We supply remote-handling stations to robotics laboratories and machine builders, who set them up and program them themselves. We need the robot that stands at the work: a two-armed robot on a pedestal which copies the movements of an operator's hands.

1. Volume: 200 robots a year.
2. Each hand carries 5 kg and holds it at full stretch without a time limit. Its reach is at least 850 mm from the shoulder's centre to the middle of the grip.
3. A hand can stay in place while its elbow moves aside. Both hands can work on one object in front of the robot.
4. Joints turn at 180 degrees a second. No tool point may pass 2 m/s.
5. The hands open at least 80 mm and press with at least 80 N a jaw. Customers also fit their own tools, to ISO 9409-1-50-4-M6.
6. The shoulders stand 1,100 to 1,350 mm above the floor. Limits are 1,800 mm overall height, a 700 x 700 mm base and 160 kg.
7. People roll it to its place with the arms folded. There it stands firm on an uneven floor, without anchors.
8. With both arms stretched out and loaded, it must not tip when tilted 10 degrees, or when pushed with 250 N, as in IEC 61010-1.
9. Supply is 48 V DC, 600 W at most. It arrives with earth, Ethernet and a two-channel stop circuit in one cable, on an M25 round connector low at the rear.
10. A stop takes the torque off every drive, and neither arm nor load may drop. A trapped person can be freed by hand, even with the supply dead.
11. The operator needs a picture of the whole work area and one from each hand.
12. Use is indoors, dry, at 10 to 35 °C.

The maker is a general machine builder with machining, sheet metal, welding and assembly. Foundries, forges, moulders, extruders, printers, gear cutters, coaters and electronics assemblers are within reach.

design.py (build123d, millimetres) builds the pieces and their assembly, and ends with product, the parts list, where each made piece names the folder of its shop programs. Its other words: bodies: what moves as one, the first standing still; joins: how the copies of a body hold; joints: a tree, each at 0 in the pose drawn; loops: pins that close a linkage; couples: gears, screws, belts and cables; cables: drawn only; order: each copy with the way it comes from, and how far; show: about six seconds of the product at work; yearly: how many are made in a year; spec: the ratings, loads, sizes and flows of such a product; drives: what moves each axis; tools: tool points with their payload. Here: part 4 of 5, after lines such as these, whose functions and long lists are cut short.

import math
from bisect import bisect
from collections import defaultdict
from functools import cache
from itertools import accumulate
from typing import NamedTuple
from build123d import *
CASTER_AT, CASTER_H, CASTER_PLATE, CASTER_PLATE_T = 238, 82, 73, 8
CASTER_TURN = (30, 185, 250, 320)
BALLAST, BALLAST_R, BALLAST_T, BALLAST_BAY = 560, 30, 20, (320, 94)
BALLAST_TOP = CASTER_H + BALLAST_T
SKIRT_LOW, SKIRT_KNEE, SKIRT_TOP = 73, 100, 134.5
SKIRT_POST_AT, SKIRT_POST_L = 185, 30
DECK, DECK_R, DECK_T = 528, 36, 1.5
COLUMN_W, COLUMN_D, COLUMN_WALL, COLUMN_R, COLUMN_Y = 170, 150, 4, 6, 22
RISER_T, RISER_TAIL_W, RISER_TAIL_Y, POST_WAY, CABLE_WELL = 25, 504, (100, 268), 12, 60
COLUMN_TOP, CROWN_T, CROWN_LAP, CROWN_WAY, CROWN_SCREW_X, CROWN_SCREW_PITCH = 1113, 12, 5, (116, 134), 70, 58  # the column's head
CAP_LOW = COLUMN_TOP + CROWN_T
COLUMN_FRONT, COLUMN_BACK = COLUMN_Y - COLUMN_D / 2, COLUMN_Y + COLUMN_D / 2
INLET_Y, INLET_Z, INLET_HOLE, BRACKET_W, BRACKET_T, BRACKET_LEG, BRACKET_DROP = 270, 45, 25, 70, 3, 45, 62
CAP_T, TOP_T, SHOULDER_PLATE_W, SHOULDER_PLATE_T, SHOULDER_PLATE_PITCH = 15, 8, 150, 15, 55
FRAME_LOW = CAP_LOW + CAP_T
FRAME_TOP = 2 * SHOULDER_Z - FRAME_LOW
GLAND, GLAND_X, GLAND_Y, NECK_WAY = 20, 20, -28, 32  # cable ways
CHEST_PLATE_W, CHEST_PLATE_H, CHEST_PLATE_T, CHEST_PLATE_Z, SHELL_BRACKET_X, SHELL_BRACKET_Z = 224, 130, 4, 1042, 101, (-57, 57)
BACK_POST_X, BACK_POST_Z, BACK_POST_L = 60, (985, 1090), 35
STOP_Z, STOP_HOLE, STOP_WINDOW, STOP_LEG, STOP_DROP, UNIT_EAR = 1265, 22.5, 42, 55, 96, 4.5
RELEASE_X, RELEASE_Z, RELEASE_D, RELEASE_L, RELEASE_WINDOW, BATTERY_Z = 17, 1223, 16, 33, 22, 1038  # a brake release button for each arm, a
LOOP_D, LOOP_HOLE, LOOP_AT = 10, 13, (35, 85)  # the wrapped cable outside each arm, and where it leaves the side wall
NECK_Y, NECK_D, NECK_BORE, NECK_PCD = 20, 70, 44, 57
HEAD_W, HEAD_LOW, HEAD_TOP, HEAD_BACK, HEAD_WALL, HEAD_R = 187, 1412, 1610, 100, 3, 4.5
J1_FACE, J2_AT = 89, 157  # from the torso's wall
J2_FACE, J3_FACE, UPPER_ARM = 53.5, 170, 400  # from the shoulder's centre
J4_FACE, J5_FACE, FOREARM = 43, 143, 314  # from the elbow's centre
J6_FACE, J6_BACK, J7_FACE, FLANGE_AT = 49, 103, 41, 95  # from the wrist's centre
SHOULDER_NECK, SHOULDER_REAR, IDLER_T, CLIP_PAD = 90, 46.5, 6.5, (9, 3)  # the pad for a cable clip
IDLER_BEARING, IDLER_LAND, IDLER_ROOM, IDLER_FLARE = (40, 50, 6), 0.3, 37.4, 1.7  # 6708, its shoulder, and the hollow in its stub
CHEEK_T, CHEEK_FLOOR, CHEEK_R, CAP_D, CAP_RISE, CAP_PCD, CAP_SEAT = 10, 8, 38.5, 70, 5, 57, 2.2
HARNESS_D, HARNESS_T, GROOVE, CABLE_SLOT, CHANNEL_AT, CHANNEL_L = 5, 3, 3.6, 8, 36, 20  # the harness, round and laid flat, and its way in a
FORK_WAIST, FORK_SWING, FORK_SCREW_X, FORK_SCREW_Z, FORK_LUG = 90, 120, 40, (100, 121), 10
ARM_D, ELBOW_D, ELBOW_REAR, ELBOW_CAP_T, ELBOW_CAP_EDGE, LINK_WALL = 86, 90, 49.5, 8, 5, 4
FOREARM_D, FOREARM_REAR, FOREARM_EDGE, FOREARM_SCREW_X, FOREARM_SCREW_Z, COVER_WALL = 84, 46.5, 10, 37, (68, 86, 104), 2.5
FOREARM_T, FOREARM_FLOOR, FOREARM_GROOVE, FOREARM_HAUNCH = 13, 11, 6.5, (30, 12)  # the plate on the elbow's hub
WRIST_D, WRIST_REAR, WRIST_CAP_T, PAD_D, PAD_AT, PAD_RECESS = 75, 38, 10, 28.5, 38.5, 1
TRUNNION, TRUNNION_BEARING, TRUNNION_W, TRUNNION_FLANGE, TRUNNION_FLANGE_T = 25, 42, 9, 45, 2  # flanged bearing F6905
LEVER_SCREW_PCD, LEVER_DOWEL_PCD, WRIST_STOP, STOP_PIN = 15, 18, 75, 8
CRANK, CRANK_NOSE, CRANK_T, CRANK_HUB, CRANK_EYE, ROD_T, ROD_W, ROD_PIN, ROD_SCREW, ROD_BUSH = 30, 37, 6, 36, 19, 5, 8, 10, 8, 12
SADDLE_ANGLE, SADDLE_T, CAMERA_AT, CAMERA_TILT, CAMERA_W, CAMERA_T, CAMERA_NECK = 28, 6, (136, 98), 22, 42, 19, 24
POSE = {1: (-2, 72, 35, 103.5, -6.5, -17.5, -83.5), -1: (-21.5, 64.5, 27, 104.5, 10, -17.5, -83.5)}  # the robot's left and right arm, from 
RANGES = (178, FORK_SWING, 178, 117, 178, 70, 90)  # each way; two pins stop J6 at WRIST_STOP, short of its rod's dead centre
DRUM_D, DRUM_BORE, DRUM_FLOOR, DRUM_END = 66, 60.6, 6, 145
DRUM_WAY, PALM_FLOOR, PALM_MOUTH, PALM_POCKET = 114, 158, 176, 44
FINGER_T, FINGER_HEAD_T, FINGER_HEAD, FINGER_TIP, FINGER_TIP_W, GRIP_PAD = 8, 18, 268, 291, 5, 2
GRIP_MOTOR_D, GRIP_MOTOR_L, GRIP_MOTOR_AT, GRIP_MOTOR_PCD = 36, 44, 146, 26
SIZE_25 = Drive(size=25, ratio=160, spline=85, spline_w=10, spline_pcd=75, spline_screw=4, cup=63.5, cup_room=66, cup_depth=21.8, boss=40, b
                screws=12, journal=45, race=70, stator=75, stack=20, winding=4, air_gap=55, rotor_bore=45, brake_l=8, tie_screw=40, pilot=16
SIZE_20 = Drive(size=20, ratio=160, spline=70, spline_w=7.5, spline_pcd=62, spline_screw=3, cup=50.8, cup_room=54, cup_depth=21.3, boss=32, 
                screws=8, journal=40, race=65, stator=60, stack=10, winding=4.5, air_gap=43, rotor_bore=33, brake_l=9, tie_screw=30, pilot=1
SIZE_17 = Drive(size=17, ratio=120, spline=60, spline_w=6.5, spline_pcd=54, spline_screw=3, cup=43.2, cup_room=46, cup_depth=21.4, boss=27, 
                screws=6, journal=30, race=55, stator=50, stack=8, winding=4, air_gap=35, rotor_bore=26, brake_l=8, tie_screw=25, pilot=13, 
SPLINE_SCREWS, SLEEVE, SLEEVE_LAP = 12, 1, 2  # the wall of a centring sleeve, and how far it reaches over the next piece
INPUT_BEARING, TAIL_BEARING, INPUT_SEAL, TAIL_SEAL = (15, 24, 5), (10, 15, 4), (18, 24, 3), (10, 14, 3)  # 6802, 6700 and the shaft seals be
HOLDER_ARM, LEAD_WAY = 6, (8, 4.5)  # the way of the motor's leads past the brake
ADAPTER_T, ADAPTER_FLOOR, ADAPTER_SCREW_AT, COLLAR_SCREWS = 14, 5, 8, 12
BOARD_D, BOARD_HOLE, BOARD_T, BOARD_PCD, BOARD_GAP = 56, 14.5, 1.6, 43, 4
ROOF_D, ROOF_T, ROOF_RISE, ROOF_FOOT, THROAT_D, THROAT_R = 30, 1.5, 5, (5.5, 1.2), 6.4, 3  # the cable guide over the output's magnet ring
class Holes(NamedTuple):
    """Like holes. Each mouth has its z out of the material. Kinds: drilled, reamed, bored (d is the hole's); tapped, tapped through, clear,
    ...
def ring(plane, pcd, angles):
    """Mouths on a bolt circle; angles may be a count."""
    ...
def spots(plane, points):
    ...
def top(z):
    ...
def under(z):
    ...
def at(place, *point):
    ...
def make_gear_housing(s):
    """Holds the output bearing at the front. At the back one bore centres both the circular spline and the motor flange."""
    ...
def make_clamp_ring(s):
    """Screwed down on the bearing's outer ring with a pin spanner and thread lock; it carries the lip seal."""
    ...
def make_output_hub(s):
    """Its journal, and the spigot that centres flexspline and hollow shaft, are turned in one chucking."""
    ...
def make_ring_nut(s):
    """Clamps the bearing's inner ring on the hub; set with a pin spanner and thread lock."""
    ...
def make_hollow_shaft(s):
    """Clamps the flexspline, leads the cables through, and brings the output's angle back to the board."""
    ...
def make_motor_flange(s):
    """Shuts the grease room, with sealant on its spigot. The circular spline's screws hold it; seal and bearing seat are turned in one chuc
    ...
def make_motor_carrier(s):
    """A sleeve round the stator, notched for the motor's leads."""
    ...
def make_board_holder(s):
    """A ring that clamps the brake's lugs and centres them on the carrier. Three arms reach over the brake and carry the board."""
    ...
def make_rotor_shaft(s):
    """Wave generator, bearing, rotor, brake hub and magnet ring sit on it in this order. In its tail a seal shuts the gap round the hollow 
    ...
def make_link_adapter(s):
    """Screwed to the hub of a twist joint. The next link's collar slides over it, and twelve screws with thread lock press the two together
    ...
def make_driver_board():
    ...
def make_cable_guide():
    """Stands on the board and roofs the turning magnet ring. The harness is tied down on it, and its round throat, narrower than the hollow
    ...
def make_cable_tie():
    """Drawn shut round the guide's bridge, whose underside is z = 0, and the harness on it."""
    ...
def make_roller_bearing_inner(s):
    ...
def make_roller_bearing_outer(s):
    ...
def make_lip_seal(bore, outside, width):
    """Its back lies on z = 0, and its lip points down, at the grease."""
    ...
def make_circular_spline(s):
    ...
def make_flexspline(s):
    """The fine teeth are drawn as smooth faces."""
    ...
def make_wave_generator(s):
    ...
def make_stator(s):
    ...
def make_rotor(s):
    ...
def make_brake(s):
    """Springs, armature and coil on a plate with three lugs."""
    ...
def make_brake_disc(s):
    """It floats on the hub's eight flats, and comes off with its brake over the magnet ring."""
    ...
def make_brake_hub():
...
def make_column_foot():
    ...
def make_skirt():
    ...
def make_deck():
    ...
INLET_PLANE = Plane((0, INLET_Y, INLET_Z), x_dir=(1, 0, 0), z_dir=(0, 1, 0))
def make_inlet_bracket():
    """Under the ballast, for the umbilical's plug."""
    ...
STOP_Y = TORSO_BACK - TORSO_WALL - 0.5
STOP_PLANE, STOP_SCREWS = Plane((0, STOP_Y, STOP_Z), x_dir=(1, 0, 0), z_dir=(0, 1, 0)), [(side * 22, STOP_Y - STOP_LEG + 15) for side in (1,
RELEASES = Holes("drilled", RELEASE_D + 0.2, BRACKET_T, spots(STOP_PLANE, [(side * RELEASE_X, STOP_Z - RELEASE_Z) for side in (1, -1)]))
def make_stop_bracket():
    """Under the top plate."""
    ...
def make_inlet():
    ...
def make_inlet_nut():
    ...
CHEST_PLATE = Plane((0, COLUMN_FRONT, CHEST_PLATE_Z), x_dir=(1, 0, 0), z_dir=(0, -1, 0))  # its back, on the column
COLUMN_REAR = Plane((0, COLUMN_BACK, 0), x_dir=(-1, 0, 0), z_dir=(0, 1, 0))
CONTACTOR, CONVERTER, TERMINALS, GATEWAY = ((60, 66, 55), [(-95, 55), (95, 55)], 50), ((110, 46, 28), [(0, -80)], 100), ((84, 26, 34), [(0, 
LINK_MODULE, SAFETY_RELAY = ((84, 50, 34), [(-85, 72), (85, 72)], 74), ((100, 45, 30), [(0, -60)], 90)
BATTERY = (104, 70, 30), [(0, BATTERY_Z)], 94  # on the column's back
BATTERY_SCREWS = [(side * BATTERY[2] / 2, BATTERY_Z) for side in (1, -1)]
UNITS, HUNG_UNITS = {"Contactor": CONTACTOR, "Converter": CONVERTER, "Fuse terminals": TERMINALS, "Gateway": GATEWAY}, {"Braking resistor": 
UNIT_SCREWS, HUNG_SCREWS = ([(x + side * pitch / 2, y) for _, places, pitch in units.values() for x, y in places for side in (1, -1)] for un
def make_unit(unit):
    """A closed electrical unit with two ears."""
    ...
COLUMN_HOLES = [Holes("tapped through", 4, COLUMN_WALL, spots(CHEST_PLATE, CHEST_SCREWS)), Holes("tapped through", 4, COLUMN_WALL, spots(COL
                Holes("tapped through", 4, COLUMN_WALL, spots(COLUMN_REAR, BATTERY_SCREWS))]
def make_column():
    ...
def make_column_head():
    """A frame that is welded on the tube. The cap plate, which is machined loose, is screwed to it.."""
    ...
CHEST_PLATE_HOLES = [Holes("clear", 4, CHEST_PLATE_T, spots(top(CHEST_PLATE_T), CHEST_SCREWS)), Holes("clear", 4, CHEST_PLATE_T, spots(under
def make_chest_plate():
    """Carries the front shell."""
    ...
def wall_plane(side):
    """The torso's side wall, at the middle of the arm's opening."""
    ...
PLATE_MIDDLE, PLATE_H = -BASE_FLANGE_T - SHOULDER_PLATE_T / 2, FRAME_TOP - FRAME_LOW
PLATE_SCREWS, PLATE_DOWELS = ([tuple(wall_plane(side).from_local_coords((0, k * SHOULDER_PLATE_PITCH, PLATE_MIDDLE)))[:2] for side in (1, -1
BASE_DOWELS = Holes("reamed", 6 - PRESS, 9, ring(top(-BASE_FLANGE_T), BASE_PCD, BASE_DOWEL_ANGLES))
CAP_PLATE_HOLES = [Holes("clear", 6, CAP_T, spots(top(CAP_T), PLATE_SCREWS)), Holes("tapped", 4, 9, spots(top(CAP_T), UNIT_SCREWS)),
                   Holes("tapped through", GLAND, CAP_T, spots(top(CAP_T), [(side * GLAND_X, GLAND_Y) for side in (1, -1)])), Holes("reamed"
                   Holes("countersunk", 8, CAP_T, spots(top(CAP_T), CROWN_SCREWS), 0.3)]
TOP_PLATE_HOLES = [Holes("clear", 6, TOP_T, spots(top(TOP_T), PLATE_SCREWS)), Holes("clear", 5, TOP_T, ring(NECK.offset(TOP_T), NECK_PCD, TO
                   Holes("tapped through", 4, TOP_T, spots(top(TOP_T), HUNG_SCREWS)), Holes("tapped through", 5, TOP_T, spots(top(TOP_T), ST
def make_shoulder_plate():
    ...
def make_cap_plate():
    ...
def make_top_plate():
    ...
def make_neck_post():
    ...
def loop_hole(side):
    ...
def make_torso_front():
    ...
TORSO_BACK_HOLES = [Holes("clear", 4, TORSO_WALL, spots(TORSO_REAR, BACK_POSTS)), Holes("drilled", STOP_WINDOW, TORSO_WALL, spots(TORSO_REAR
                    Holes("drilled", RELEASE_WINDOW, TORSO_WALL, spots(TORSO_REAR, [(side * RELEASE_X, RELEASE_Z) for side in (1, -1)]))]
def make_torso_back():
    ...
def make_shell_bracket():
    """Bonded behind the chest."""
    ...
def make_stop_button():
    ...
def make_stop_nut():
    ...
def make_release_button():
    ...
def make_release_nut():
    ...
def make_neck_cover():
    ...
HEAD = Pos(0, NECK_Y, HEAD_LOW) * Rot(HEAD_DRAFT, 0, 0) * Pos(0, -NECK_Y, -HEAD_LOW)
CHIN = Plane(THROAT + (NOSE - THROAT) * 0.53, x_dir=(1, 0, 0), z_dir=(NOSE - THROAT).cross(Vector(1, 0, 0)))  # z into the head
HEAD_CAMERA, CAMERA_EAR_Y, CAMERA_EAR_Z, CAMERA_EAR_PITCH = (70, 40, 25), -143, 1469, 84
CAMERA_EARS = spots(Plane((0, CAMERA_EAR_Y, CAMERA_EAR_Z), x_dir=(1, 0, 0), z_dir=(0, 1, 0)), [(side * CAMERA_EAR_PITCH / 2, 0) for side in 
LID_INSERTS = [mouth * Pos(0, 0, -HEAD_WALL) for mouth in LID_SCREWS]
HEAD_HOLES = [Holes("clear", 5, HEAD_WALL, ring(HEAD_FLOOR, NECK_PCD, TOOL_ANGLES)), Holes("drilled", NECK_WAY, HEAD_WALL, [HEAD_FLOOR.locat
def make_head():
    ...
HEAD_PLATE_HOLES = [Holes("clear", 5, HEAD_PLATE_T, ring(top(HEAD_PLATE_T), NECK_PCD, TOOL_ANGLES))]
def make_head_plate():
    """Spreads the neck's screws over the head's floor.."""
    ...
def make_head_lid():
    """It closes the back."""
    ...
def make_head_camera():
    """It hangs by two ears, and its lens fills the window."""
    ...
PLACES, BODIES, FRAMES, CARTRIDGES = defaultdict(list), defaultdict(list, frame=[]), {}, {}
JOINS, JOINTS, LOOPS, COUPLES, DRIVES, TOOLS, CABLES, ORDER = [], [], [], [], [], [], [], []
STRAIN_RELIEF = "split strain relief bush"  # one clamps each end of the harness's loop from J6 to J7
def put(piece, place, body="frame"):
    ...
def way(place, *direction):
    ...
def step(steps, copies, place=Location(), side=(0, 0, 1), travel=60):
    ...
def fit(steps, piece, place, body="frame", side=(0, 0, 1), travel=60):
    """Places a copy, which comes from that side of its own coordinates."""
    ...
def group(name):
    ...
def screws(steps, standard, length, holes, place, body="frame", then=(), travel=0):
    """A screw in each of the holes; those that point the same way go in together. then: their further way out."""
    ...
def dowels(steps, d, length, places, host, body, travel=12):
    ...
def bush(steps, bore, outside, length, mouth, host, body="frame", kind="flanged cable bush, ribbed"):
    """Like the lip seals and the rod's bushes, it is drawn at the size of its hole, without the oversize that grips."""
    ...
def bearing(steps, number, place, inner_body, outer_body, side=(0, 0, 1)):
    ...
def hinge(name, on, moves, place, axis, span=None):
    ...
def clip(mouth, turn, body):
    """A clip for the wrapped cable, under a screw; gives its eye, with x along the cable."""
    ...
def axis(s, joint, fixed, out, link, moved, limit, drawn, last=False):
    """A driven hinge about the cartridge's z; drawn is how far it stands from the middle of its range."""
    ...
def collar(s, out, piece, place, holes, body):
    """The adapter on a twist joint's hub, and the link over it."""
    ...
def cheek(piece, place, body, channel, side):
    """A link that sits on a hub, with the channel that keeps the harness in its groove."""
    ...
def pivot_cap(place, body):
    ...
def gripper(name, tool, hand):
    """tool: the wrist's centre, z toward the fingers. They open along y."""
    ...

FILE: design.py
def arm(side):
    name = "left" if side > 0 else "right"
    q1, q2, q3, q4, q5, q6, q7 = (side * q for q in POSE[side])
    half_turn = Rot(Z=0 if side > 0 else 180)  # the yoke keeps its rod on top in both arms
    base = wall_plane(side).location
    shoulder = base * Pos(0, 0, J2_AT) * Rot(Z=q1)
    fork = shoulder * Rot(Y=q2)
    upper = fork * Rot(Z=180 + q3)
    fore = upper * Pos(0, 0, UPPER_ARM) * Rot(Y=q4)
    yoke = fore * Pos(0, 0, FOREARM) * Rot(Z=q5) * half_turn
    swing = yoke * Rot(X=q6)
    drum = swing * half_turn
    tool = drum * Rot(Y=q7)
    b1, b2, b3, b4, b5, crank, rod, b6, b7 = (f"{name} {link}" for link in ("shoulder", "fork", "upper arm", "forearm", "yoke", "crank", "rod", "wrist drum", "hand"))
    j1, j2, j3, j4, j5, j6, j7 = (f"{name} J{k}" for k in range(1, 8))

    fit(ORDER, "Arm base", base, travel=30)
    screws(ORDER, "ISO4762", 20, ARM_BASE_SCREWS, base)
    axis(SIZE_25, j1, base * J1_PLANE.location, shoulder * J1_OUT.location, "frame", b1, RANGES[0], q1)
    collar(SIZE_25, shoulder * J1_OUT.location, "Shoulder housing", shoulder, SHOULDER_COLLAR[1], b1)

    drive_half = fork * Rot(Z=180)
    axis(SIZE_25, j2, shoulder * J2_PLANE.location, drive_half * CHEEK.location, b1, b2, RANGES[1], -q2)
    idler = shoulder * behind(J2_PLANE, J2_FACE + SHOULDER_REAR).location
    stub = fit(ORDER, "Idler cover", idler, b1, travel=20)
    screws(ORDER, "ISO10642", 12, IDLER_HOLES[0], idler, b1)
    JOINS.append([bearing(ORDER, 6708, idler * Pos(0, 0, IDLER_SEAT), b1, b2)[0], stub, "press"])  # its outer ring floats
    half = cheek("Fork drive half", drive_half, b2, drive_half * CHEEK.location * Pos(0, CHANNEL_AT, GROOVE), (0, 1, 0))
    screws(ORDER, "ISO10642", SIZE_25.out_length, FORK_HUB_HOLES[0], drive_half, b2)
    dowels(ORDER, 3, 10, [drive_half * mouth * Pos(0, 0, -6) for mouth in FORK_DOWELS], half, b2)

    # J3 is plugged in while the fork is open.
    axis(SIZE_20, j3, drive_half * J3_PLANE.location, upper * J3_PLANE.location, b2, b3, RANGES[2], q3)
    fit(ORDER, "Fork idler half", fork, b2, (0, 1, 0), 70)
    screws(ORDER, "ISO4762", 16, Holes("clear", 3, FORK_LUG, spots(behind(Plane.XZ, FORK_LUG), [(x, -z) for x, z in FORK_SCREWS])), fork, b2, travel=60)
    for place in (drive_half, fork):
        pivot_cap(place * CHEEK.offset(CHEEK_FLOOR).location, b2)
    shaft = collar(SIZE_20, upper * J3_PLANE.location, "Upper arm", upper, UPPER_ARM_COLLAR[1], b3)
    band = put("Collar band", upper * J3_PLANE.offset(ADAPTER_SCREW_AT).location, b3)
    ORDER.append({"put": [band], "in_place": "wound"})
    JOINS.append([band, shaft, "glue"])

    axis(SIZE_20, j4, upper * J4_PLANE.location, fore * J4_OUT.location, b3, b4, RANGES[3], -q4)
    elbow = upper * behind(J4_PLANE, J4_FACE + ELBOW_REAR).location
    fit(ORDER, "Elbow cap", elbow, b3, travel=15)
    screws(ORDER, "ISO10642", 12, cap_holes(SIZE_20, ELBOW_CAP_T)[0], elbow, b3)
    cheek("Forearm", fore, b4, fore * J4_OUT.location * Pos(0, FOREARM_REAR - CHANNEL_L, FOREARM_GROOVE), (0, -1, 0))
    screws(ORDER, "ISO10642", 20, FOREARM_HUB_HOLES[0], fore, b4)
    pivot_cap(fore * J4_OUT.offset(FOREARM_FLOOR).location, b4)

    axis(SIZE_17, j5, fore * J5_PLANE.location, yoke * J5_OUT.location, b4, b5, RANGES[4], q5)
    fit(ORDER, "Forearm cover", fore, b4, (0, 1, 0), 50)
    screws(ORDER, "ISO4762", 12, FOREARM_COVER_HOLES[0], fore, b4)
    cheeks = collar(SIZE_17, yoke * J5_OUT.location, "Wrist yoke", yoke, YOKE_COLLAR[1], b5)
    bush(ORDER, HARNESS_D, PLUG_WAY, BUSH_L, yoke * YOKE_CABLE_HOLES.mouths[side > 0], cheeks, b5, STRAIN_RELIEF)
    JOINS.append([fit(ORDER, "Hole plug", yoke * YOKE_CABLE_HOLES.mouths[side < 0], b5, travel=6), cheeks, "press"])
    dowels(ORDER, STOP_PIN, 16, [yoke * mouth * Pos(0, 0, -YOKE_STOPS.depth) for mouth in YOKE_STOPS.mouths], cheeks, b5, 20)

    throw = Rot(Z=0 if side > 0 else 180)
    output = yoke * J6_PLANE.location * Rot(Z=q6) * throw
    axis(SIZE_17, j6, yoke * J6_PLANE.location, output, b5, crank, RANGES[5], q6)
    lid = yoke * behind(J6_PLANE, YOKE_REAR).location
    fit(ORDER, "Yoke cover", lid, b5, travel=10)
    screws(ORDER, "ISO10642", 10, cap_holes(SIZE_17, YOKE_COVER_T)[0], lid, b5)
    fit(ORDER, "Wrist crank", output, crank, travel=10)
    screws(ORDER, "ISO10642", SIZE_17.out_length, CRANK_HOLES[0], output, crank)

    housing = fit(ORDER, "Wrist drum", drum, b6, travel=70)
    hinge(f"{name} wrist bend", b5, b6, yoke, (1, 0, 0))
    lever, pin = (swing * pad.offset(-PAD_RECESS).location for pad in PADS)
    lever = lever * throw
    pins = dowels(ORDER, 4, 10, [lever * Pos(end * LEVER_DOWEL_PCD / 2, 0, -5) for end in (1, -1)], housing, b6, 20)
    for piece, place, standard, holes in (("Trunnion", pin, "ISO10642", Holes("countersunk", 5, TRUNNION_L + 2, [Pos(0, 0, TRUNNION_L + 2)])), ("Wrist lever", lever, "ISO4762", LEVER_HOLES[0])):
        JOINS.append([bearing(ORDER, "F6905", place * Pos(0, 0, PAD_RECESS), b6, b5)[1], cheeks, "press"])
        trunnion = fit(ORDER, piece, place, b6, travel=20)
        screws(ORDER, standard, 18, holes, place, b6)
    JOINS.append([pins[1], trunnion, "press"])  # the other stands in the lever's slot
    eyes = output * Pos(CRANK, 0, CRANK_T), lever * Pos(CRANK, 0, LEVER_AT + CRANK_T)
    bar, link = Plane(eyes[0].position, x_dir=eyes[1].position - eyes[0].position, z_dir=way(yoke, 1, 0, 0)).location, group(rod)
    strut = fit(link["steps"], "Wrist rod", bar * Pos(0, 0, 0.5), rod)
    JOINS.extend([fit(link["steps"], "Rod bush", bar * Pos(x, 0), rod, (0, 0, -1), 10), strut, "press"] for x in (0, J6_BACK))
    ORDER.append(link)
    step(ORDER, "@" + rod, bar, travel=10)
    step(ORDER, [put("Shoulder screw", eye, body) for eye, body in zip(eyes, (crank, b6))], bar, travel=15)
    hinge(rod, crank, rod, eyes[0], (0, 0, 1))
    LOOPS.append({"between": [rod, b6], "at": at(eyes[1], 0, 0, 0), "axis": way(yoke, 1, 0, 0)})

    axis(SIZE_17, j7, drum * J7_PLANE.location, tool * J7_PLANE.location, b6, b7, RANGES[6], q7, last=True)
    cap = drum * behind(J7_PLANE, J7_FACE + WRIST_REAR).location
    lid = fit(ORDER, "Wrist cap", cap, b6, travel=15)
    bush(ORDER, HARNESS_D, PLUG_WAY, BUSH_L, cap * WRIST_CAP_WAY.mouths[0], lid, b6, STRAIN_RELIEF)
    screws(ORDER, "ISO4762", 8, WRIST_CAP_HOLES[0], cap, b6)
    flange = fit(ORDER, "Flange bracket", tool, b7, (0, 1, 0), 15)
    screws(ORDER, "ISO10642", 18, FLANGE_HOLES[0], tool, b7)
    dowels(ORDER, 6, 14, [tool * FLANGE_HOLES[5].mouths[0] * Pos(0, 0, -9)], flange, b7)
    gripper(name, tool, b7)
    TOOLS.append({"on": f"Gripper body-{len(PLACES['Gripper body'])}", "at": at(tool, 0, 0, (FINGER_HEAD + FINGER_TIP) / 2), "payload_kg": 5})  # between the pads

    saddle, eye = tool * half_turn, group(f"{name} wrist camera")
    fit(eye["steps"], "Camera bracket", saddle, b7)
    fit(eye["steps"], "Wrist camera", saddle * CAMERA_PLANE.location, b7, travel=20)
    screws(eye["steps"], "ISO10642", 8, CAMERA_BRACKET_HOLES[1], saddle, b7)
    ORDER.append(eye)
    step(ORDER, "@" + eye["group"], saddle, (1, 0, 0), 20)
    screws(ORDER, "ISO4762", 10, CAMERA_BRACKET_HOLES[0], saddle, b7)

    eyes = [clip(shoulder * SHOULDER_CLIP_HOLE.mouths[0], 180, b1), clip(upper * UPPER_ARM_CLIP_HOLES.mouths[side > 0], -90 * side, b3),
            clip(fore * FOREARM_CLIP_HOLES.mouths[side > 0], 0, b4), clip(tool * FLANGE_HOLES[6].mouths[3 if side > 0 else 0], 0, b7)]
    FRAMES[side] = dict(base=("frame", base), shoulder=(b1, shoulder), fork=(b2, fork), upper=(b3, upper), fore=(b4, fore), yoke=(b5, yoke), drum=(b6, drum), tool=(b7, tool), saddle=(b7, saddle),
                        eyes=list(zip((b1, b3, b4, b7), eyes)))

def pedestal():
    floor = Pos(0, 0, CASTER_H)
    ballast = fit(ORDER, "Ballast plate", floor)
    bush(ORDER, CABLE_WELL - 4, CABLE_WELL, BALLAST_T, Pos(0, COLUMN_Y) * under(CASTER_H).location, ballast)
    for (x, y), turn in zip(CASTER_SPOTS, CASTER_TURN):
        swivel = Pos(x, y) * Rot(Z=turn)
        parts = [put("Caster plate", Pos(x, y)), put("Caster frame", swivel), put("Caster wheel", swivel), put("Caster adjuster", swivel * Pos(CASTER_FOOT, 0)), put("Caster foot", swivel * Pos(CASTER_FOOT, 0))]
        step(ORDER, parts, side=(0, 0, -1), travel=20)
    fit(ORDER, "Inlet bracket", Location(), side=(0, 0, -1), travel=20)
    screws(ORDER, "ISO4762", 12, Holes("clear", 5, BRACKET_T, spots(under(CASTER_H - BRACKET_T), [(x, -y) for x, y in INLET_SCREWS])), Location())
    fit(ORDER, "Inlet", INLET_PLANE.location, travel=30)
    fit(ORDER, "Inlet nut", INLET_PLANE.offset(-BRACKET_T - 4).location, side=(0, 0, -1), travel=20)
    fit(ORDER, "Riser", Pos(0, 0, BALLAST_TOP))

    cover = group("base cover")
    deck = fit(cover["steps"], "Deck", Pos(0, 0, SKIRT_TOP))
    studs = [put("Clinch stud", Pos(x, y) * under(SKIRT_TOP + DECK_T).location) for x, y in SKIRT_POSTS]
    step(cover["steps"], studs, travel=15)
    JOINS.extend([stud, deck, "press"] for stud in studs)  # they go in before the deck is coated, and vanish under the powder
    fit(cover["steps"], "Skirt", Location(), side=(0, 0, -1), travel=20)
    step(cover["steps"], [put("Skirt standoff", Pos(x, y, BALLAST_TOP)) for x, y in SKIRT_POSTS], side=(0, 0, -1), travel=15)
    ORDER.append(cover)
    step(ORDER, "@base cover", travel=80)
    screws(ORDER, "ISO4762", 30, BALLAST_HOLES[2], floor)

    weldment, foot_at = group("column"), Pos(0, 0, BALLAST_TOP + RISER_T)
    foot, column, crown = (fit(weldment["steps"], piece, place, travel=20) for piece, place in (("Column foot", foot_at), ("Column", Location()), ("Column head", Pos(0, 0, COLUMN_TOP))))
    JOINS.extend([[foot, column, "weld"], [crown, column, "weld"]])
    ORDER.append(weldment)
    step(ORDER, "@column", travel=30)
    screws(ORDER, "ISO4762", 55, FOOT_HOLES[0], foot_at, then=[[0, -500, 0]])

    fit(ORDER, "Chest plate", CHEST_PLATE.location, travel=20)
    screws(ORDER, "ISO4762", 8, CHEST_PLATE_HOLES[0], CHEST_PLATE.location)
    fit(ORDER, "Release battery", COLUMN_REAR.location * Pos(0, BATTERY_Z), travel=20)
    screws(ORDER, "ISO4762", 10, Holes("clear", 4, UNIT_EAR, spots(COLUMN_REAR.offset(UNIT_EAR), BATTERY_SCREWS)), Location())
    cap = fit(ORDER, "Cap plate", cap_at := Pos(0, 0, CAP_LOW), travel=20)
    screws(ORDER, "ISO10642", 25, CAP_PLATE_HOLES[4], cap_at)
    step(ORDER, [put("Cable gland", cap_at * mouth) for mouth in CAP_PLATE_HOLES[2].mouths], travel=15)
    dowels(ORDER, 6, 16, [Pos(x, y, FRAME_LOW - 9) for x, y in PLATE_DOWELS], cap, "frame", 20)
    step(ORDER, [put(piece, Pos(*spot, FRAME_LOW)) for piece, (_, places, _) in UNITS.items() for spot in places])
    screws(ORDER, "ISO4762", 12, Holes("clear", 4, UNIT_EAR, spots(top(FRAME_LOW + UNIT_EAR), UNIT_SCREWS)), Location())
    for side in (1, -1):
        place = wall_plane(side).location * Rot(Z=0 if side > 0 else 180)
        step(ORDER, plate := put("Shoulder plate", place), travel=20)
        dowels(ORDER, 6, 16, [place * mouth * Pos(0, 0, -BASE_DOWELS.depth) for mouth in BASE_DOWELS.mouths], plate, "frame", 20)
    screws(ORDER, "ISO4762", 25, Holes("clear", 6, CAP_T, spots(under(CAP_LOW), [(x, -y) for x, y in PLATE_SCREWS])), Location())
    neck, plate_at = group("neck"), Pos(0, 0, FRAME_TOP)
    plate = fit(neck["steps"], "Top plate", plate_at)
    bush(neck["steps"], NECK_WAY - 4, NECK_WAY, TOP_T, Pos(0, NECK_Y, FRAME_TOP + TOP_T), plate)
    fit(neck["steps"], "Neck post", Pos(0, NECK_Y, FRAME_TOP + TOP_T), travel=20)
    screws(neck["steps"], "ISO4762", 16, Holes("clear", 5, TOP_T, ring(Plane((0, NECK_Y, 0), x_dir=(1, 0, 0), z_dir=(0, 0, -1)), NECK_PCD, TOOL_ANGLES)), plate_at)
    step(neck["steps"], [put(piece, Pos(*spot) * under(FRAME_TOP).location) for piece, (_, places, _) in HUNG_UNITS.items() for spot in places], side=(0, 0, -1), travel=20)
    screws(neck["steps"], "ISO4762", 12, Holes("clear", 4, UNIT_EAR, spots(under(FRAME_TOP - UNIT_EAR), [(x, -y) for x, y in HUNG_SCREWS])), Location())
    fit(neck["steps"], "Stop bracket", Location(), side=(0, 0, -1), travel=20)
    screws(neck["steps"], "ISO4762", 10, Holes("clear", 5, BRACKET_T, spots(under(FRAME_TOP - BRACKET_T), [(x, -y) for x, y in STOP_SCREWS])), Location())
    fit(neck["steps"], "Stop button", STOP_PLANE.location)
    fit(neck["steps"], "Stop button nut", STOP_PLANE.offset(-BRACKET_T).location, side=(0, 0, -1), travel=45)
    for mouth in RELEASES.mouths:
        fit(neck["steps"], "Release button", mouth, travel=40)
        fit(neck["steps"], "Release button nut", mouth * Pos(0, 0, -BRACKET_T), side=(0, 0, -1), travel=35)
    ORDER.append(neck)
    step(ORDER, "@neck", travel=20)
    screws(ORDER, "ISO4762", 20, TOP_PLATE_HOLES[0], plate_at)

    chest = group("chest")
    shell = fit(chest["steps"], "Torso front", Location())
    for side in (1, -1):
        fit(chest["steps"], "Grommet", loop_hole(side), travel=20)
    for y in SHELL_BRACKET_Z:
        place = CHEST_PLATE.location * Pos(0, y, CHEST_PLATE_T)
        bracket = fit(chest["steps"], "Shell bracket", place, side=(0, 0, -1), travel=200)
        inserts = [put("Insert M4x8", place * mouth) for mouth in spots(under(0), [(-SHELL_BRACKET_X, 0), (SHELL_BRACKET_X, 0)])]
        step(chest["steps"], inserts, place, (0, 0, -1), 15)
        JOINS.extend([[bracket, shell, "glue"], *([insert, bracket, "press"] for insert in inserts)])  # the inserts are melted in
    ORDER.append(chest)
    step(ORDER, "@chest", side=(0, -1, 0), travel=220)
    screws(ORDER, "ISO4762", 12, CHEST_PLATE_HOLES[1], CHEST_PLATE.location)

    fit(ORDER, "Neck cover", Location())
    head, lid, rear = group("head"), group("head lid"), (0, 1, 0)
    for unit, piece, mouths in ((head, "Head", CAMERA_EARS), (lid, "Head lid", LID_INSERTS)):
        host = fit(unit["steps"], piece, HEAD)
        JOINS.extend([fit(unit["steps"], "Insert M3x6", HEAD * mouth, travel=12), host, "press"] for mouth in mouths)  # melted in
    head["steps"].append({"put": [put("Head camera", HEAD)], "path": [way(HEAD * CHIN.location, 0, 0, 30), way(HEAD, 0, 280, 0)]})
    screws(head["steps"], "ISO4762", 8, Holes("clear", 3, 2, [ear * Pos(0, 0, 2) for ear in CAMERA_EARS]), HEAD)
    ORDER.append(head)
    step(ORDER, "@head", travel=20)
    plate_at = Pos(0, NECK_Y, HEAD_LOW + HEAD_WALL)
    ORDER.append({"put": [put("Head plate", plate_at)], "path": [[0, 0, 10], [0, 180, 0]]})
    screws(ORDER, "ISO4762", 14, HEAD_PLATE_HOLES[0], plate_at, then=[[0, 140, 0]])
    ORDER.append(lid)
    step(ORDER, "@head lid", HEAD, rear, 30)
    screws(ORDER, "ISO10642", 8, HEAD_HOLES[2], HEAD)

    # The back shell goes on last: its four screws open the way to all electrical units and both J1 boards.
    step(ORDER, [put("Back standoff", mouth) for mouth in COLUMN_HOLES[1].mouths], side=rear, travel=15)
    fit(ORDER, "Torso back", Location(), side=rear, travel=90)
    screws(ORDER, "ISO7380", 10, TORSO_BACK_HOLES[0], Location())


pedestal()
arm(1)
arm(-1)


# ================================================================ cables
# The harness is nine PTFE cores in a braided sleeve: three of 0.5 mm2 each for 48 V and for its return, 1.4 across, and three of 1 across for SAFE and CAN. Their 11.6 mm2 lie 5 round or 3 x 7 flat.
# Each length is soldered to its board, tied down on the guide and threaded through its own hollow shaft before its plugs are crimped on, so it belongs to its cartridge, and no plug has to pass a shaft.
# It twists along the shaft, beyond the tie. Where it lies flat it is drawn as a round cable of its thickness
PLUG_LEVEL, PLUG_IN, PADS_OUT, ROUND_BOARD = 3.3, -24.5, -20, 29
STUB_LEAN = 4.5  # in J2 the harness slants from its pads into the idler cover's stub
# The free loop from the yoke to the wrist cap: 170 long in the left arm and 195 in the right, so that it stays slack and bends no tighter than 15 over J6's whole range
WRIST_LOOP = {1: [(-37, -35, -39), (-48, -70, -26), (-43, -95, -5), (-26, -88, 17)], -1: [(-37, 35, -32), (-47, 70, -8), (-29, 96, 15), (6, 87, 24)]}
# Free loops of the wrapped cable, from the torso to each of its four clips and on to the gripper: link, then points in that link.
# They are at least 270, 380, 330 and 450 long, enough to wind round their joints at the ends of all ranges
LOOPS_OUTSIDE = {
    1: [[("base", (46, 87, 26), (94, 99, 47), (106, 93, 104), (103, 55, 122), (71, 33, 116))],
        [("shoulder", (-52, 58, -69), (-68, 58, -24)), ("fork", (-37, 57, -42), (-62, 57, 3), (-65, 55, 91), (-32, 58, 160))],
        [("upper", (-30, -58, 226), (-10, -158, 270)), ("fore", (99, -163, 34), (16, -80, 71))],
        [("fore", (-76, -79, 73), (-84, -157, 54), (-80, -186, 77), (-80, -183, 114), (-86, -110, 158)), ("tool", (-122, 12, 88), (-96, 15, 95))],
        [("tool", (-22, -52, 100), (8, -48, 100))]],
    -1: [[("base", (-45, 89, 25), (-88, 116, 49), (-103, 116, 90), (-105, 56, 121), (-71, 30, 115))],
         [("shoulder", (45, 58, -72), (92, 55, -64), (109, 55, -20)), ("fork", (64, 55, -69), (91, 55, -31), (107, 55, 53), (74, 55, 108), (25, 58, 152))],
         [("upper", (50, -78, 257), (60, -103, 343)), ("fore", (-26, -110, -9), (1, -71, 68))],
         [("fore", (74, -66, 99), (77, -88, 134), (19, -170, 142), (-13, -172, 164), (-24, -143, 187)), ("tool", (93, 6, 68), (71, 6, 86))],
         [("tool", (20, -52, 100), (-12, -48, 100))]]}
GRIPPER_LEAD = {1: [(22, -64, 125), (34, -92, 146), (20, -80, 140)], -1: [(-44, -46, 101), (-32, -56, 140), (-19, -57, 167), (0, -49, 183), (12, -55, 150)]}


def cable(d, finish, bend, *legs):
    """Each leg is a body, a place and points there. Corners are rounded to the radius bend."""
    stops = [(body, (place * Pos(*point)).position) for body, place, *points in legs for point in points]
    runs = [b - a for (_, a), (_, b) in zip(stops, stops[1:])]
    through = [(*stops[0], runs[0])]
    for (body, corner), before, after in zip(stops[1:], runs, runs[1:]):
        back = min(bend * math.tan(math.radians(before.get_angle(after)) / 2), 0.48 * before.length, 0.48 * after.length)
        through += [(body, corner - before.normalized() * back, before), (body, corner + after.normalized() * back, after)] if back > 1 else [(body, corner, before + after)]
    through.append((*stops[-1], runs[-1]))
    CABLES.append({"d": d, "finish": finish, "through": [[body, [round(v, 2) for v in point], [round(v, 3) for v in run.normalized()]] for body, point, run in through]})


def polar(radius, angle, z):
    return radius * math.cos(math.radians(angle)), radius * math.sin(math.radians(angle)), z


def to_plug(joint, angle, beside=False, low=False):
    """Round a board's edge from that side and into its input plug; beside: it comes along the motor; low: it turns in under the idler cover's spigot."""
    s, fixed, _, link, _ = CARTRIDGES[joint]
    level, gap, turn = -s.board - PLUG_LEVEL, s.carrier / 2 + SLEEVE + HARNESS_D / 2, 30 if angle < 180 else -30
    bend = [polar(gap, angle, -s.board), polar(ROUND_BOARD + 4, angle + turn / 3, -s.board)] if low else [polar(gap, angle, level - 1)]
    along = [polar(gap, angle, -s.stack_at - 3), *bend] if beside else []
    return link, fixed, *along, *(polar(ROUND_BOARD, a, level) for a in (*range(angle + turn, 180, turn), 180 - turn / 6)), (PLUG_IN, 0, level)


def over_guide(joint, *further, lean=0):
    """Up from a board's pads and under the tie; the points are on the board's top. lean: how far it slants inward on its way up."""
    s, fixed, _, link, _ = CARTRIDGES[joint]
    pads, level = 1.5 - PADS_OUT, ROOF_RISE + ROOF_T + HARNESS_T / 2
    slant = [(0, pads - lean / 2, level / 2)] if lean else []
    return link, fixed * under(-s.board - BOARD_T).location, (0, pads, 0), *slant, (0, pads - lean, level), (0, -2, level), *further


def from_board(joint, lean=0):
    """Through the guide's throat into the hollow shaft."""
    return over_guide(joint, (0, -2, -12), (0, 0, -30), lean=lean)


def past_cheek(joint, *points):
    """Out of the hub and along the groove in the cheek."""
    _, _, out, _, moved = CARTRIDGES[joint]
    return moved, out, (0, 0, -14), *((0, y, z) for y, z in points)


def arm_cables(side):
    name, link = "left" if side > 0 else "right", FRAMES[side]
    j1, j2, j3, j4, j5, j6, j7 = joints = [f"{name} J{k}" for k in range(1, 8)]
    for joint in joints:
        s, fixed, _, body, _ = CARTRIDGES[joint]
        notch, beside, plugs = LEAD_WAY[1] / 2 - s.rim, s.stator / 2 + 1, 1.8 - s.board
        cable(2.8, "yellow plastic", 8, (body, fixed, (s.stator / 2 - 2.2, 0, notch + 0.5), (beside, 0, notch - 0.5), (beside, 0, 1 - s.tail), (beside - 1.5, 0, plugs), (22.5, 0, plugs)))
        cable(1.4, "white plastic", 5, (body, fixed, polar(s.stator / 2 - 2, 40, -s.tail), polar(s.stator / 2 - 2, 40, -s.tail - 2.2), polar(26, 56, plugs), polar(23.5, 62, plugs)))

    in_fork, in_forearm = GROOVE / 2, FOREARM_GROOVE - GROOVE / 2
    for legs in ([from_board(j1), (*link["shoulder"], (0, 0, -75), (0, 0, -54)), to_plug(j2, 270, True, low=True)],
                 [from_board(j2, STUB_LEAN), past_cheek(j2, (0, 6.5), (18, 5), (28, in_fork), (63, in_fork)), (*link["fork"], (0, -45, 72)), to_plug(j3, 90)],
                 [from_board(j3), (*link["upper"], (0, 0, 160), (0, 0, 200), (0, 11, 340)), to_plug(j4, 270, True)],
                 [from_board(j4), past_cheek(j4, (0, 5.6), (14, in_forearm), (56, in_forearm)), to_plug(j5, 270)],
                 [from_board(j5), (*link["yoke"], (0, 0, -178), (0, 0, -152)), to_plug(j6, 270, True)]):
        cable(HARNESS_T, "red plastic", 3 * HARNESS_T, *legs)

    (yoke, yoke_at), (drum, drum_at), angle = link["yoke"], link["drum"], -YOKE_WAY_ANGLES[side > 0]
    leaves, enters = yoke_at * YOKE_CABLE_HOLES.mouths[side > 0], drum_at * behind(J7_PLANE, J7_FACE + WRIST_REAR).location * WRIST_CAP_WAY.mouths[0]
    cable(HARNESS_T, "red plastic", 3 * HARNESS_T, over_guide(j6, polar(25, angle, 8.4)), (yoke, leaves, (0, 0, -9), (0, 0, -BUSH_L)))
    cable(HARNESS_D, "black rubber", 25, (yoke, leaves, (0, 0, -BUSH_L), (0, 0, 14)), (yoke, yoke_at, *WRIST_LOOP[side][:2]), (drum, yoke_at, *WRIST_LOOP[side][2:]), (drum, enters, (0, 0, 18), (0, 0, -BUSH_L)))
    cable(HARNESS_T, "red plastic", 3 * HARNESS_T, (drum, enters, (0, 0, -BUSH_L), (-1.5, 0, -BUSH_L - 1.5), (-11, 0, -BUSH_L - 1.5), (-11.5, 0, -BUSH_L - 3), (-8.5, 0, -BUSH_L - 3.3)))

    legs = [("frame", Location(), (side * 36, 48, FRAME_LOW + 26), (side * 36, 48, FRAME_LOW + 78), (side * 120, 54, FRAME_LOW + 74)), (*link["base"], (side * LOOP_AT[0], LOOP_AT[1] + 3, -45), (side * LOOP_AT[0], LOOP_AT[1], -12), (side * LOOP_AT[0], LOOP_AT[1], 8))]
    for run, eye, sense in zip(LOOPS_OUTSIDE[side], [*link["eyes"], None], (-side, -side, -side, side, 0)):
        legs += [(*link[key], *points) for key, *points in run] + ([(*eye, (-10 * sense, 0, 0), (10 * sense, 0, 0))] if eye else [])
    cable(LOOP_D, "black rubber", 60, *legs)
    end = LOOPS_OUTSIDE[side][-1][-1][-1]
    cable(3, "black rubber", 20, (*link["tool"], end, *GRIPPER_LEAD[side], (0, -DRUM_D / 2 - SOCKET_PLUG - 14, DRUM_WAY), (0, -DRUM_D / 2 - SOCKET_PLUG, DRUM_WAY)))
    cable(3, "black rubber", 9, (*link["tool"], (0, 6 - DRUM_D / 2, DRUM_WAY), (0, -GRIP_MOTOR_D / 2, DRUM_WAY)))
    cable(3, "black rubber", 15, (*link["tool"], end, (side * 45, -32, 84), (side * 66, -20, 60), (side * 96, -20, 52), (side * 120, -38, 94), (side * 127, -CAMERA_W / 2, 104)))


def stand_cables():
    room, shelf = ("frame", Location()), ("frame", Pos(0, 0, FRAME_LOW))

    def from_inlet(side):
        """Under the ballast and up the column, toward a gland."""
        return *room, (4.5 * side, INLET_Y - 16, INLET_Z), (4.5 * side, COLUMN_Y, INLET_Z), (4.5 * side, COLUMN_Y, 400), (side * GLAND_X, GLAND_Y, COLUMN_TOP - 100)

    cable(10, "black rubber", 35, from_inlet(1), (*shelf, (GLAND_X, GLAND_Y, 70), (GLAND_X, 40, 78), (GLAND_X, 84, 74), (GLAND_X, 84, 34)))
    cable(7, "green plastic", 22, from_inlet(-1), (*shelf, (-GLAND_X, GLAND_Y, 72), (-GLAND_X, 20, 72), (-GLAND_X, 20, 26)))
    button, modules, relay = STOP_Z - FRAME_LOW, PLATE_H - LINK_MODULE[0][2], PLATE_H - SAFETY_RELAY[0][2]
    cable(6, "red plastic", 18, (*shelf, (-32, 80, 20), (-75, 80, 20)))
    cable(6, "red plastic", 18, (*shelf, (-88, 70, 55), (-88, 70, 98), (88, 70, 98), (88, 70, 55)))
    cable(5, "red plastic", 15, (*shelf, (106, 76, 55), (106, 76, modules)))
    cable(5, "red plastic", 15, (*shelf, (100, 34, 55), (100, 34, 108), (-70, 34, 108), (-70, 60, 108), (-70, 60, modules)))
    cable(3, "red plastic", 9, (*shelf, (32, 78, 14), (60, 78, 14), (60, -80, 14), (45, -80, 14)))
    cable(3, "blue plastic", 9, (*shelf, (0, -57, 14), (0, 0, 14)))
    cable(3, "blue plastic", 9, (*shelf, (-25, -75, 28), (-25, -75, relay)))
    cable(4, "yellow plastic", 12, (*shelf, (-22, 84, 34), (-22, 84, 118), (-22, -50, 118), (-22, -50, relay)))
    for x in (4, 8):
        cable(3, "yellow plastic", 9, (*shelf, (x, STOP_Y - 44, button), (x + 2, -50, button - 5), (x + 2, -50, relay)))
    cable(4, "yellow plastic", 12, (*shelf, (-10, -38, relay + 10), (-10, 8, relay + 10), (-10, 8, 26)))
    battery, behind_plate, release = BATTERY_Z + BATTERY[0][1] / 2 - FRAME_LOW, COLUMN_BACK + 21, RELEASE_Z - FRAME_LOW
    cable(3, "blue plastic", 9, (*shelf, (-40, -70, 28), (-40, -70, 44), (-52, 0, 44), (-52, 90, 44), (-34, behind_plate, 44), (-34, behind_plate, battery)))
    for side in (1, -1):
        base, level, terminals = FRAMES[side]["base"], J1_FACE - SIZE_25.board - PLUG_LEVEL, STOP_Y - RELEASE_L
        x = side * (RELEASE_X - 4)
        cable(2.5, "white plastic", 8, (*shelf, (side * 8, behind_plate, battery), (side * 8, behind_plate, 50), (side * 8, terminals - 12, 56), (side * 9, terminals - 12, release - 2), (x, terminals, release - 2)))
        cable(2.5, "white plastic", 8, (*shelf, (x, terminals, release + 2), (side * 11, terminals - 14, release + 2), (side * 15, terminals - 16, 112), (side * 15, 55, 116), (side * 15, -70, 116), (side * 15, -70, relay)))
        cable(3, "yellow plastic", 9, (*shelf, (side * 40, -60, relay + 10), (side * 70, -60, relay + 10), (side * 80, 0, 40), (side * 80, 22, 40)))
        cable(4.5, "red plastic", 14, (*shelf, (side * 85, 47, modules + 12), (side * 85, 10, modules + 12)), (*base, (-15, 0, -55), (-33, 0, -30), (-35, 0, level - 0.6), (PLUG_IN, 0, level - 0.6)))
        cable(2.5, "blue plastic", 8, (*shelf, (side * 36, 10, 26), (side * 36, 10, 85)), (*base, (-10, -12, -55), (-20, -24, -30), (-21, -28, level), (-14.5, -20, level)))
    cable(4, "black rubber", 15, (*room, (0, NECK_Y, FRAME_LOW + 26), (0, NECK_Y, HEAD_LOW + 60)), ("frame", HEAD * CHIN.location, (0, 20, 70), (0, 0, 55), (0, 0, HEAD_WALL + 1 + HEAD_CAMERA[2])))


arm_cables(1)
arm_cables(-1)
stand_cables()


def copies(name, piece):
    return [place * piece for place in PLACES[name]]


if __name__ == "__main__":
    assembly = Compound(children=[
        *copies("Ballast plate", make_ballast_plate()),  # Ballast plate
        *copies("Caster plate", make_caster_plate()),  # Caster plate
        *copies("Caster frame", make_caster_frame()),  # Caster frame
        *copies("Caster wheel", make_caster_wheel()),  # Caster wheel
        *copies("Caster adjuster", make_caster_adjuster()),  # Caster adjuster
        *copies("Caster foot", make_caster_foot()),  # Caster foot
        *copies("Inlet bracket", make_inlet_bracket()),  # Inlet bracket
        *copies("Inlet", make_inlet()),  # Inlet
        *copies("Inlet nut", make_inlet_nut()),  # Inlet nut
        *copies("Riser", make_riser()),  # Riser
        *copies("Deck", make_deck()),  # Deck
        *copies("Clinch stud", make_clinch_stud()),  # Clinch stud
        *copies("Skirt", make_skirt()),  # Skirt
        *copies("Skirt standoff", make_standoff(SKIRT_POST_L, stud=False)),  # Skirt standoff
        *copies("Column foot", make_column_foot()),  # Column foot
        *copies("Column", make_column()),  # Column
        *copies("Column head", make_column_head()),  # Column head
        *copies("Cap plate", make_cap_plate()),  # Cap plate
        *copies("Chest plate", make_chest_plate()),  # Chest plate
        *copies("Cable gland", make_gland()),  # Cable gland
        *copies("Contactor", make_unit(CONTACTOR)),  # Contactor
        *copies("Converter", make_unit(CONVERTER)),  # Converter
        *copies("Fuse terminals", make_unit(TERMINALS)),  # Fuse terminals
        *copies("Gateway", make_unit(GATEWAY)),  # Gateway
        *copies("Braking resistor", make_unit(LINK_MODULE)),  # Braking resistor
        *copies("Safety relay", make_unit(SAFETY_RELAY)),  # Safety relay
        *copies("Shoulder plate", make_shoulder_plate()),  # Shoulder plate
        *copies("Top plate", make_top_plate()),  # Top plate

        *copies("Neck post", make_neck_post()),  # Neck post
        *copies("Torso front", make_torso_front()),  # Torso front
        *copies("Grommet", make_grommet()),  # Grommet
        *copies("Shell bracket", make_shell_bracket()),  # Shell bracket
        *copies("Insert M4x8", make_insert(4, 8)),  # Insert M4x8
        *copies("Neck cover", make_neck_cover()),  # Neck cover
        *copies("Head", make_head()),  # Head
        *copies("Insert M3x6", make_insert(3, 6)),  # Insert M3x6
        *copies("Head lid", make_head_lid()),  # Head lid
        *copies("Head camera", make_head_camera()),  # Head camera
        *copies("Head plate", make_head_plate()),  # Head plate
        *copies("Back standoff", make_standoff(BACK_POST_L, stud=True)),  # Back standoff
        *copies("Torso back", make_torso_back()),  # Torso back
        *copies("Stop bracket", make_stop_bracket()),  # Stop bracket
        *copies("Stop button", make_stop_button()),  # Stop button
        *copies("Stop button nut", make_stop_nut()),  # Stop button nut
        *copies("Release button", make_release_button()),  # Release button
        *copies("Release button nut", make_release_nut()),  # Release button nut
        *copies("Release battery", make_unit(BATTERY)),  # Release battery
        *copies("Arm base", make_arm_base()),  # Arm base
        *copies("Output hub 25", make_output_hub(SIZE_25)),  # Output hub 25
        *copies("Roller bearing inner ring 25", make_roller_bearing_inner(SIZE_25)),  # Roller bearing inner ring 25
        *copies("Roller bearing outer ring 25", make_roller_bearing_outer(SIZE_25)),  # Roller bearing outer ring 25
        *copies("Ring nut 25", make_ring_nut(SIZE_25)),  # Ring nut 25
        *copies("Flexspline 25", make_flexspline(SIZE_25)),  # Flexspline 25
        *copies("Hollow shaft 25", make_hollow_shaft(SIZE_25)),  # Hollow shaft 25
        *copies("Rotor shaft 25", make_rotor_shaft(SIZE_25)),  # Rotor shaft 25
        *copies("Rotor 25", make_rotor(SIZE_25)),  # Rotor 25
        *copies("Bearing 6802 inner ring", make_bearing_inner(*INPUT_BEARING)),  # Bearing 6802 inner ring
        *copies("Bearing 6802 outer ring", make_bearing_outer(*INPUT_BEARING)),  # Bearing 6802 outer ring
        *copies("Motor flange 25", make_motor_flange(SIZE_25)),  # Motor flange 25
        *copies("Motor carrier 25", make_motor_carrier(SIZE_25)),  # Motor carrier 25
        *copies("Board holder 25", make_board_holder(SIZE_25)),  # Board holder 25
        *copies("Wave generator 25", make_wave_generator(SIZE_25)),  # Wave generator 25
        *copies("Gear housing 25", make_gear_housing(SIZE_25)),  # Gear housing 25
        *copies("Circular spline 25", make_circular_spline(SIZE_25)),  # Circular spline 25
        *copies("Stator 25", make_stator(SIZE_25)),  # Stator 25
        *copies("Bearing 6700 inner ring", make_bearing_inner(*TAIL_BEARING)),  # Bearing 6700 inner ring
        *copies("Bearing 6700 outer ring", make_bearing_outer(*TAIL_BEARING)),  # Bearing 6700 outer ring
        *copies("Brake 25", make_brake(SIZE_25)),  # Brake 25
        *copies("Brake disc 25", make_brake_disc(SIZE_25)),  # Brake disc 25
        *copies("Brake hub", make_brake_hub()),  # Brake hub
        *copies("Motor magnet ring", make_motor_magnet_ring()),  # Motor magnet ring
        *copies("Output magnet ring", make_output_magnet_ring()),  # Output magnet ring
        *copies("Driver board", make_driver_board()),  # Driver board
        *copies("Cable guide", make_cable_guide()),  # Cable guide
        *copies("Cable tie", make_cable_tie()),  # Cable tie
        *copies("Input seal", make_lip_seal(*INPUT_SEAL)),  # Input seal
        *copies("Tail seal", make_lip_seal(*TAIL_SEAL)),  # Tail seal
        *copies("Clamp ring 25", make_clamp_ring(SIZE_25)),  # Clamp ring 25
        *copies("Lip seal 25", make_lip_seal(*SIZE_25.seal)),  # Lip seal 25
        *copies("Link adapter 25", make_link_adapter(SIZE_25)),  # Link adapter 25
        *copies("Shoulder housing", make_shoulder_housing()),  # Shoulder housing
        *copies("Idler cover", make_idler_cover()),  # Idler cover
        *copies("Bearing 6708 inner ring", make_bearing_inner(*IDLER_BEARING)),  # Bearing 6708 inner ring
        *copies("Bearing 6708 outer ring", make_bearing_outer(*IDLER_BEARING)),  # Bearing 6708 outer ring
        *copies("Fork drive half", make_fork_drive_half()),  # Fork drive half
        *copies("Cable channel", make_cable_channel()),  # Cable channel
        *copies("Fork idler half", make_fork_idler_half()),  # Fork idler half
        *copies("Pivot cap", make_pivot_cap()),  # Pivot cap
        *copies("Output hub 20", make_output_hub(SIZE_20)),  # Output hub 20
        *copies("Roller bearing inner ring 20", make_roller_bearing_inner(SIZE_20)),  # Roller bearing inner ring 20
        *copies("Roller bearing outer ring 20", make_roller_bearing_outer(SIZE_20)),  # Roller bearing outer ring 20
        *copies("Ring nut 20", make_ring_nut(SIZE_20)),  # Ring nut 20
        *copies("Flexspline 20", make_flexspline(SIZE_20)),  # Flexspline 20
        *copies("Hollow shaft 20", make_hollow_shaft(SIZE_20)),  # Hollow shaft 20
        *copies("Rotor shaft 20", make_rotor_shaft(SIZE_20)),  # Rotor shaft 20
        *copies("Rotor 20", make_rotor(SIZE_20)),  # Rotor 20
        *copies("Motor flange 20", make_motor_flange(SIZE_20)),  # Motor flange 20
        *copies("Motor carrier 20", make_motor_carrier(SIZE_20)),  # Motor carrier 20
        *copies("Board holder 20", make_board_holder(SIZE_20)),  # Board holder 20
        *copies("Wave generator 20", make_wave_generator(SIZE_20)),  # Wave generator 20
        *copies("Gear housing 20", make_gear_housing(SIZE_20)),  # Gear housing 20
        *copies("Circular spline 20", make_circular_spline(SIZE_20)),  # Circular spline 20
        *copies("Stator 20", make_stator(SIZE_20)),  # Stator 20
        *copies("Brake 20", make_brake(SIZE_20)),  # Brake 20
        *copies("Brake disc 20", make_brake_disc(SIZE_20)),  # Brake disc 20
        *copies("Clamp ring 20", make_clamp_ring(SIZE_20)),  # Clamp ring 20
        *copies("Lip seal 20", make_lip_seal(*SIZE_20.seal)),  # Lip seal 20
        *copies("Link adapter 20", make_link_adapter(SIZE_20)),  # Link adapter 20
        *copies("Upper arm", make_upper_arm()),  # Upper arm
        *copies("Collar band", make_collar_band()),  # Collar band
        *copies("Elbow cap", make_elbow_cap()),  # Elbow cap
        *copies("Forearm", make_forearm()),  # Forearm
        *copies("Output hub 17", make_output_hub(SIZE_17)),  # Output hub 17
        *copies("Roller bearing inner ring 17", make_roller_bearing_inner(SIZE_17)),  # Roller bearing inner ring 17
        *copies("Roller bearing outer ring 17", make_roller_bearing_outer(SIZE_17)),  # Roller bearing outer ring 17
        *copies("Ring nut 17", make_ring_nut(SIZE_17)),  # Ring nut 17
        *copies("Flexspline 17", make_flexspline(SIZE_17)),  # Flexspline 17
        *copies("Hollow shaft 17", make_hollow_shaft(SIZE_17)),  # Hollow shaft 17
        *copies("Rotor shaft 17", make_rotor_shaft(SIZE_17)),  # Rotor shaft 17
        *copies("Rotor 17", make_rotor(SIZE_17)),  # Rotor 17
        *copies("Motor flange 17", make_motor_flange(SIZE_17)),  # Motor flange 17
        *copies("Motor carrier 17", make_motor_carrier(SIZE_17)),  # Motor carrier 17
        *copies("Board holder 17", make_board_holder(SIZE_17)),  # Board holder 17
        *copies("Wave generator 17", make_wave_generator(SIZE_17)),  # Wave generator 17
        *copies("Gear housing 17", make_gear_housing(SIZE_17)),  # Gear housing 17
        *copies("Circular spline 17", make_circular_spline(SIZE_17)),  # Circular spline 17
        *copies("Stator 17", make_stator(SIZE_17)),  # Stator 17
        *copies("Brake 17", make_brake(SIZE_17)),  # Brake 17
        *copies("Brake disc 17", make_brake_disc(SIZE_17)),  # Brake disc 17
        *copies("Clamp ring 17", make_clamp_ring(SIZE_17)),  # Clamp ring 17
        *copies("Lip seal 17", make_lip_seal(*SIZE_17.seal)),  # Lip seal 17
        *copies("Forearm cover", make_forearm_cover()),  # Forearm cover
        *copies("Link adapter 17", make_link_adapter(SIZE_17)),  # Link adapter 17
        *copies("Wrist yoke", make_wrist_yoke()),  # Wrist yoke
        *copies("Hole plug", make_hole_plug()),  # Hole plug
        *copies("Yoke cover", make_yoke_cover()),  # Yoke cover
        *copies("Wrist crank", make_wrist_crank()),  # Wrist crank
        *copies("Wrist drum", make_wrist_drum()),  # Wrist drum
        *copies("Bearing F6905 inner ring", make_bearing_inner(TRUNNION, TRUNNION_BEARING, TRUNNION_W)),  # Bearing F6905 inner ring
        *copies("Bearing F6905 outer ring", make_flanged_bearing_outer()),  # Bearing F6905 outer ring
        *copies("Wrist lever", make_wrist_lever()),  # Wrist lever
        *copies("Trunnion", make_trunnion()),  # Trunnion
        *copies("Wrist rod", make_wrist_rod()),  # Wrist rod
        *copies("Rod bush", make_rod_bush()),  # Rod bush
        *copies("Shoulder screw", make_shoulder_screw()),  # Shoulder screw
        *copies("Wrist cap", make_wrist_cap()),  # Wrist cap
        *copies("Flange bracket", make_flange_bracket()),  # Flange bracket
        *copies("Gripper body", make_gripper_body()),  # Gripper body
        *copies("Thrust bearing shaft ring", make_thrust_shaft_ring()),  # Thrust bearing shaft ring
        *copies("Thrust bearing housing ring", make_thrust_housing_ring()),  # Thrust bearing housing ring
        *copies("Gripper motor", make_gripper_motor()),  # Gripper motor
        *copies("Gripper lead screw", make_gripper_lead_screw()),  # Gripper lead screw
        *copies("Grip release wheel", make_grip_wheel()),  # Grip release wheel
        *copies("Crosshead", make_crosshead()),  # Crosshead
        *copies("Finger", make_finger()),  # Finger
        *copies("Grip pad", make_grip_pad()),  # Grip pad
        *copies("Inner link", make_inner_link()),  # Inner link
        *copies("Outer link", make_outer_link()),  # Outer link
        *copies("Gripper plate", make_gripper_plate()),  # Gripper plate
        *copies("Gripper drum", make_gripper_drum()),  # Gripper drum
        *copies("Gripper socket", make_gripper_socket()),  # Gripper socket
        *copies("Gripper plug", make_gripper_plug()),  # Gripper plug
        *copies("Camera bracket", make_camera_bracket()),  # Camera bracket
        *copies("Wrist camera", make_wrist_camera()),  # Wrist camera
        *copies("Cable clip", make_cable_clip()),  # Cable clip
        *copies("Button screw M4x10", make_button_screw(4, 10)),  # Button screw M4x10
        *copies("Button screw M4x20", make_button_screw(4, 20)),  # Button screw M4x20
        *copies("Cable bush 5x10x4", make_bush(5, 10, 4)),  # Cable bush 5x10x4
        *copies("Cable bush 8x9x20", make_bush(8, 9, 20)),  # Cable bush 8x9x20
        *copies("Cable bush 28x32x8", make_bush(28, 32, 8)),  # Cable bush 28x32x8
        *copies("Cable bush 56x60x20", make_bush(56, 60, 20)),  # Cable bush 56x60x20
        *copies("Cap screw M2.5x5", make_cap_screw(2.5, 5)),  # Cap screw M2.5x5
        *copies("Cap screw M2.5x6", make_cap_screw(2.5, 6)),  # Cap screw M2.5x6
        *copies("Cap screw M2.5x25", make_cap_screw(2.5, 25)),  # Cap screw M2.5x25
        *copies("Cap screw M2.5x30", make_cap_screw(2.5, 30)),  # Cap screw M2.5x30
        *copies("Cap screw M2.5x40", make_cap_screw(2.5, 40)),  # Cap screw M2.5x40
        *copies("Cap screw M3x8", make_cap_screw(3, 8)),  # Cap screw M3x8
        *copies("Cap screw M3x12", make_cap_screw(3, 12)),  # Cap screw M3x12
        *copies("Cap screw M3x16", make_cap_screw(3, 16)),  # Cap screw M3x16
        *copies("Cap screw M4x8", make_cap_screw(4, 8)),  # Cap screw M4x8
        *copies("Cap screw M4x10", make_cap_screw(4, 10)),  # Cap screw M4x10
        *copies("Cap screw M4x12", make_cap_screw(4, 12)),  # Cap screw M4x12
        *copies("Cap screw M4x14", make_cap_screw(4, 14)),  # Cap screw M4x14
        *copies("Cap screw M4x30", make_cap_screw(4, 30)),  # Cap screw M4x30
        *copies("Cap screw M5x10", make_cap_screw(5, 10)),  # Cap screw M5x10
        *copies("Cap screw M5x12", make_cap_screw(5, 12)),  # Cap screw M5x12
        *copies("Cap screw M5x14", make_cap_screw(5, 14)),  # Cap screw M5x14
        *copies("Cap screw M5x16", make_cap_screw(5, 16)),  # Cap screw M5x16
        *copies("Cap screw M5x18", make_cap_screw(5, 18)),  # Cap screw M5x18
        *copies("Cap screw M6x16", make_cap_screw(6, 16)),  # Cap screw M6x16
        *copies("Cap screw M6x20", make_cap_screw(6, 20)),  # Cap screw M6x20
        *copies("Cap screw M6x25", make_cap_screw(6, 25)),  # Cap screw M6x25
        *copies("Cap screw M8x55", make_cap_screw(8, 55)),  # Cap screw M8x55
        *copies("Countersunk screw M2.5x8", make_countersunk_screw(2.5, 8)),  # Countersunk screw M2.5x8
        *copies("Countersunk screw M3x8", make_countersunk_screw(3, 8)),  # Countersunk screw M3x8
        *copies("Countersunk screw M3x10", make_countersunk_screw(3, 10)),  # Countersunk screw M3x10
        *copies("Countersunk screw M3x12", make_countersunk_screw(3, 12)),  # Countersunk screw M3x12
        *copies("Countersunk screw M4x12", make_countersunk_screw(4, 12)),  # Countersunk screw M4x12
        *copies("Countersunk screw M4x18", make_countersunk_screw(4, 18)),  # Countersunk screw M4x18
        *copies("Countersunk screw M5x14", make_countersunk_screw(5, 14)),  # Countersunk screw M5x14
        *copies("Countersunk screw M5x18", make_countersunk_screw(5, 18)),  # Countersunk screw M5x18
        *copies("Countersunk screw M5x20", make_countersunk_screw(5, 20)),  # Countersunk screw M5x20
        *copies("Countersunk screw M6x16", make_countersunk_screw(6, 16)),  # Countersunk screw M6x16
        *copies("Countersunk screw M8x25", make_countersunk_screw(8, 25)),  # Countersunk screw M8x25
        *copies("Dowel 3x10", make_dowel(3, 10)),  # Dowel 3x10
        *copies("Dowel 3x18", make_dowel(3, 18)),  # Dowel 3x18
        *copies("Dowel 4x10", make_dowel(4, 10)),  # Dowel 4x10
        *copies("Dowel 4x12", make_dowel(4, 12)),  # Dowel 4x12
        *copies("Dowel 4x20", make_dowel(4, 20)),  # Dowel 4x20
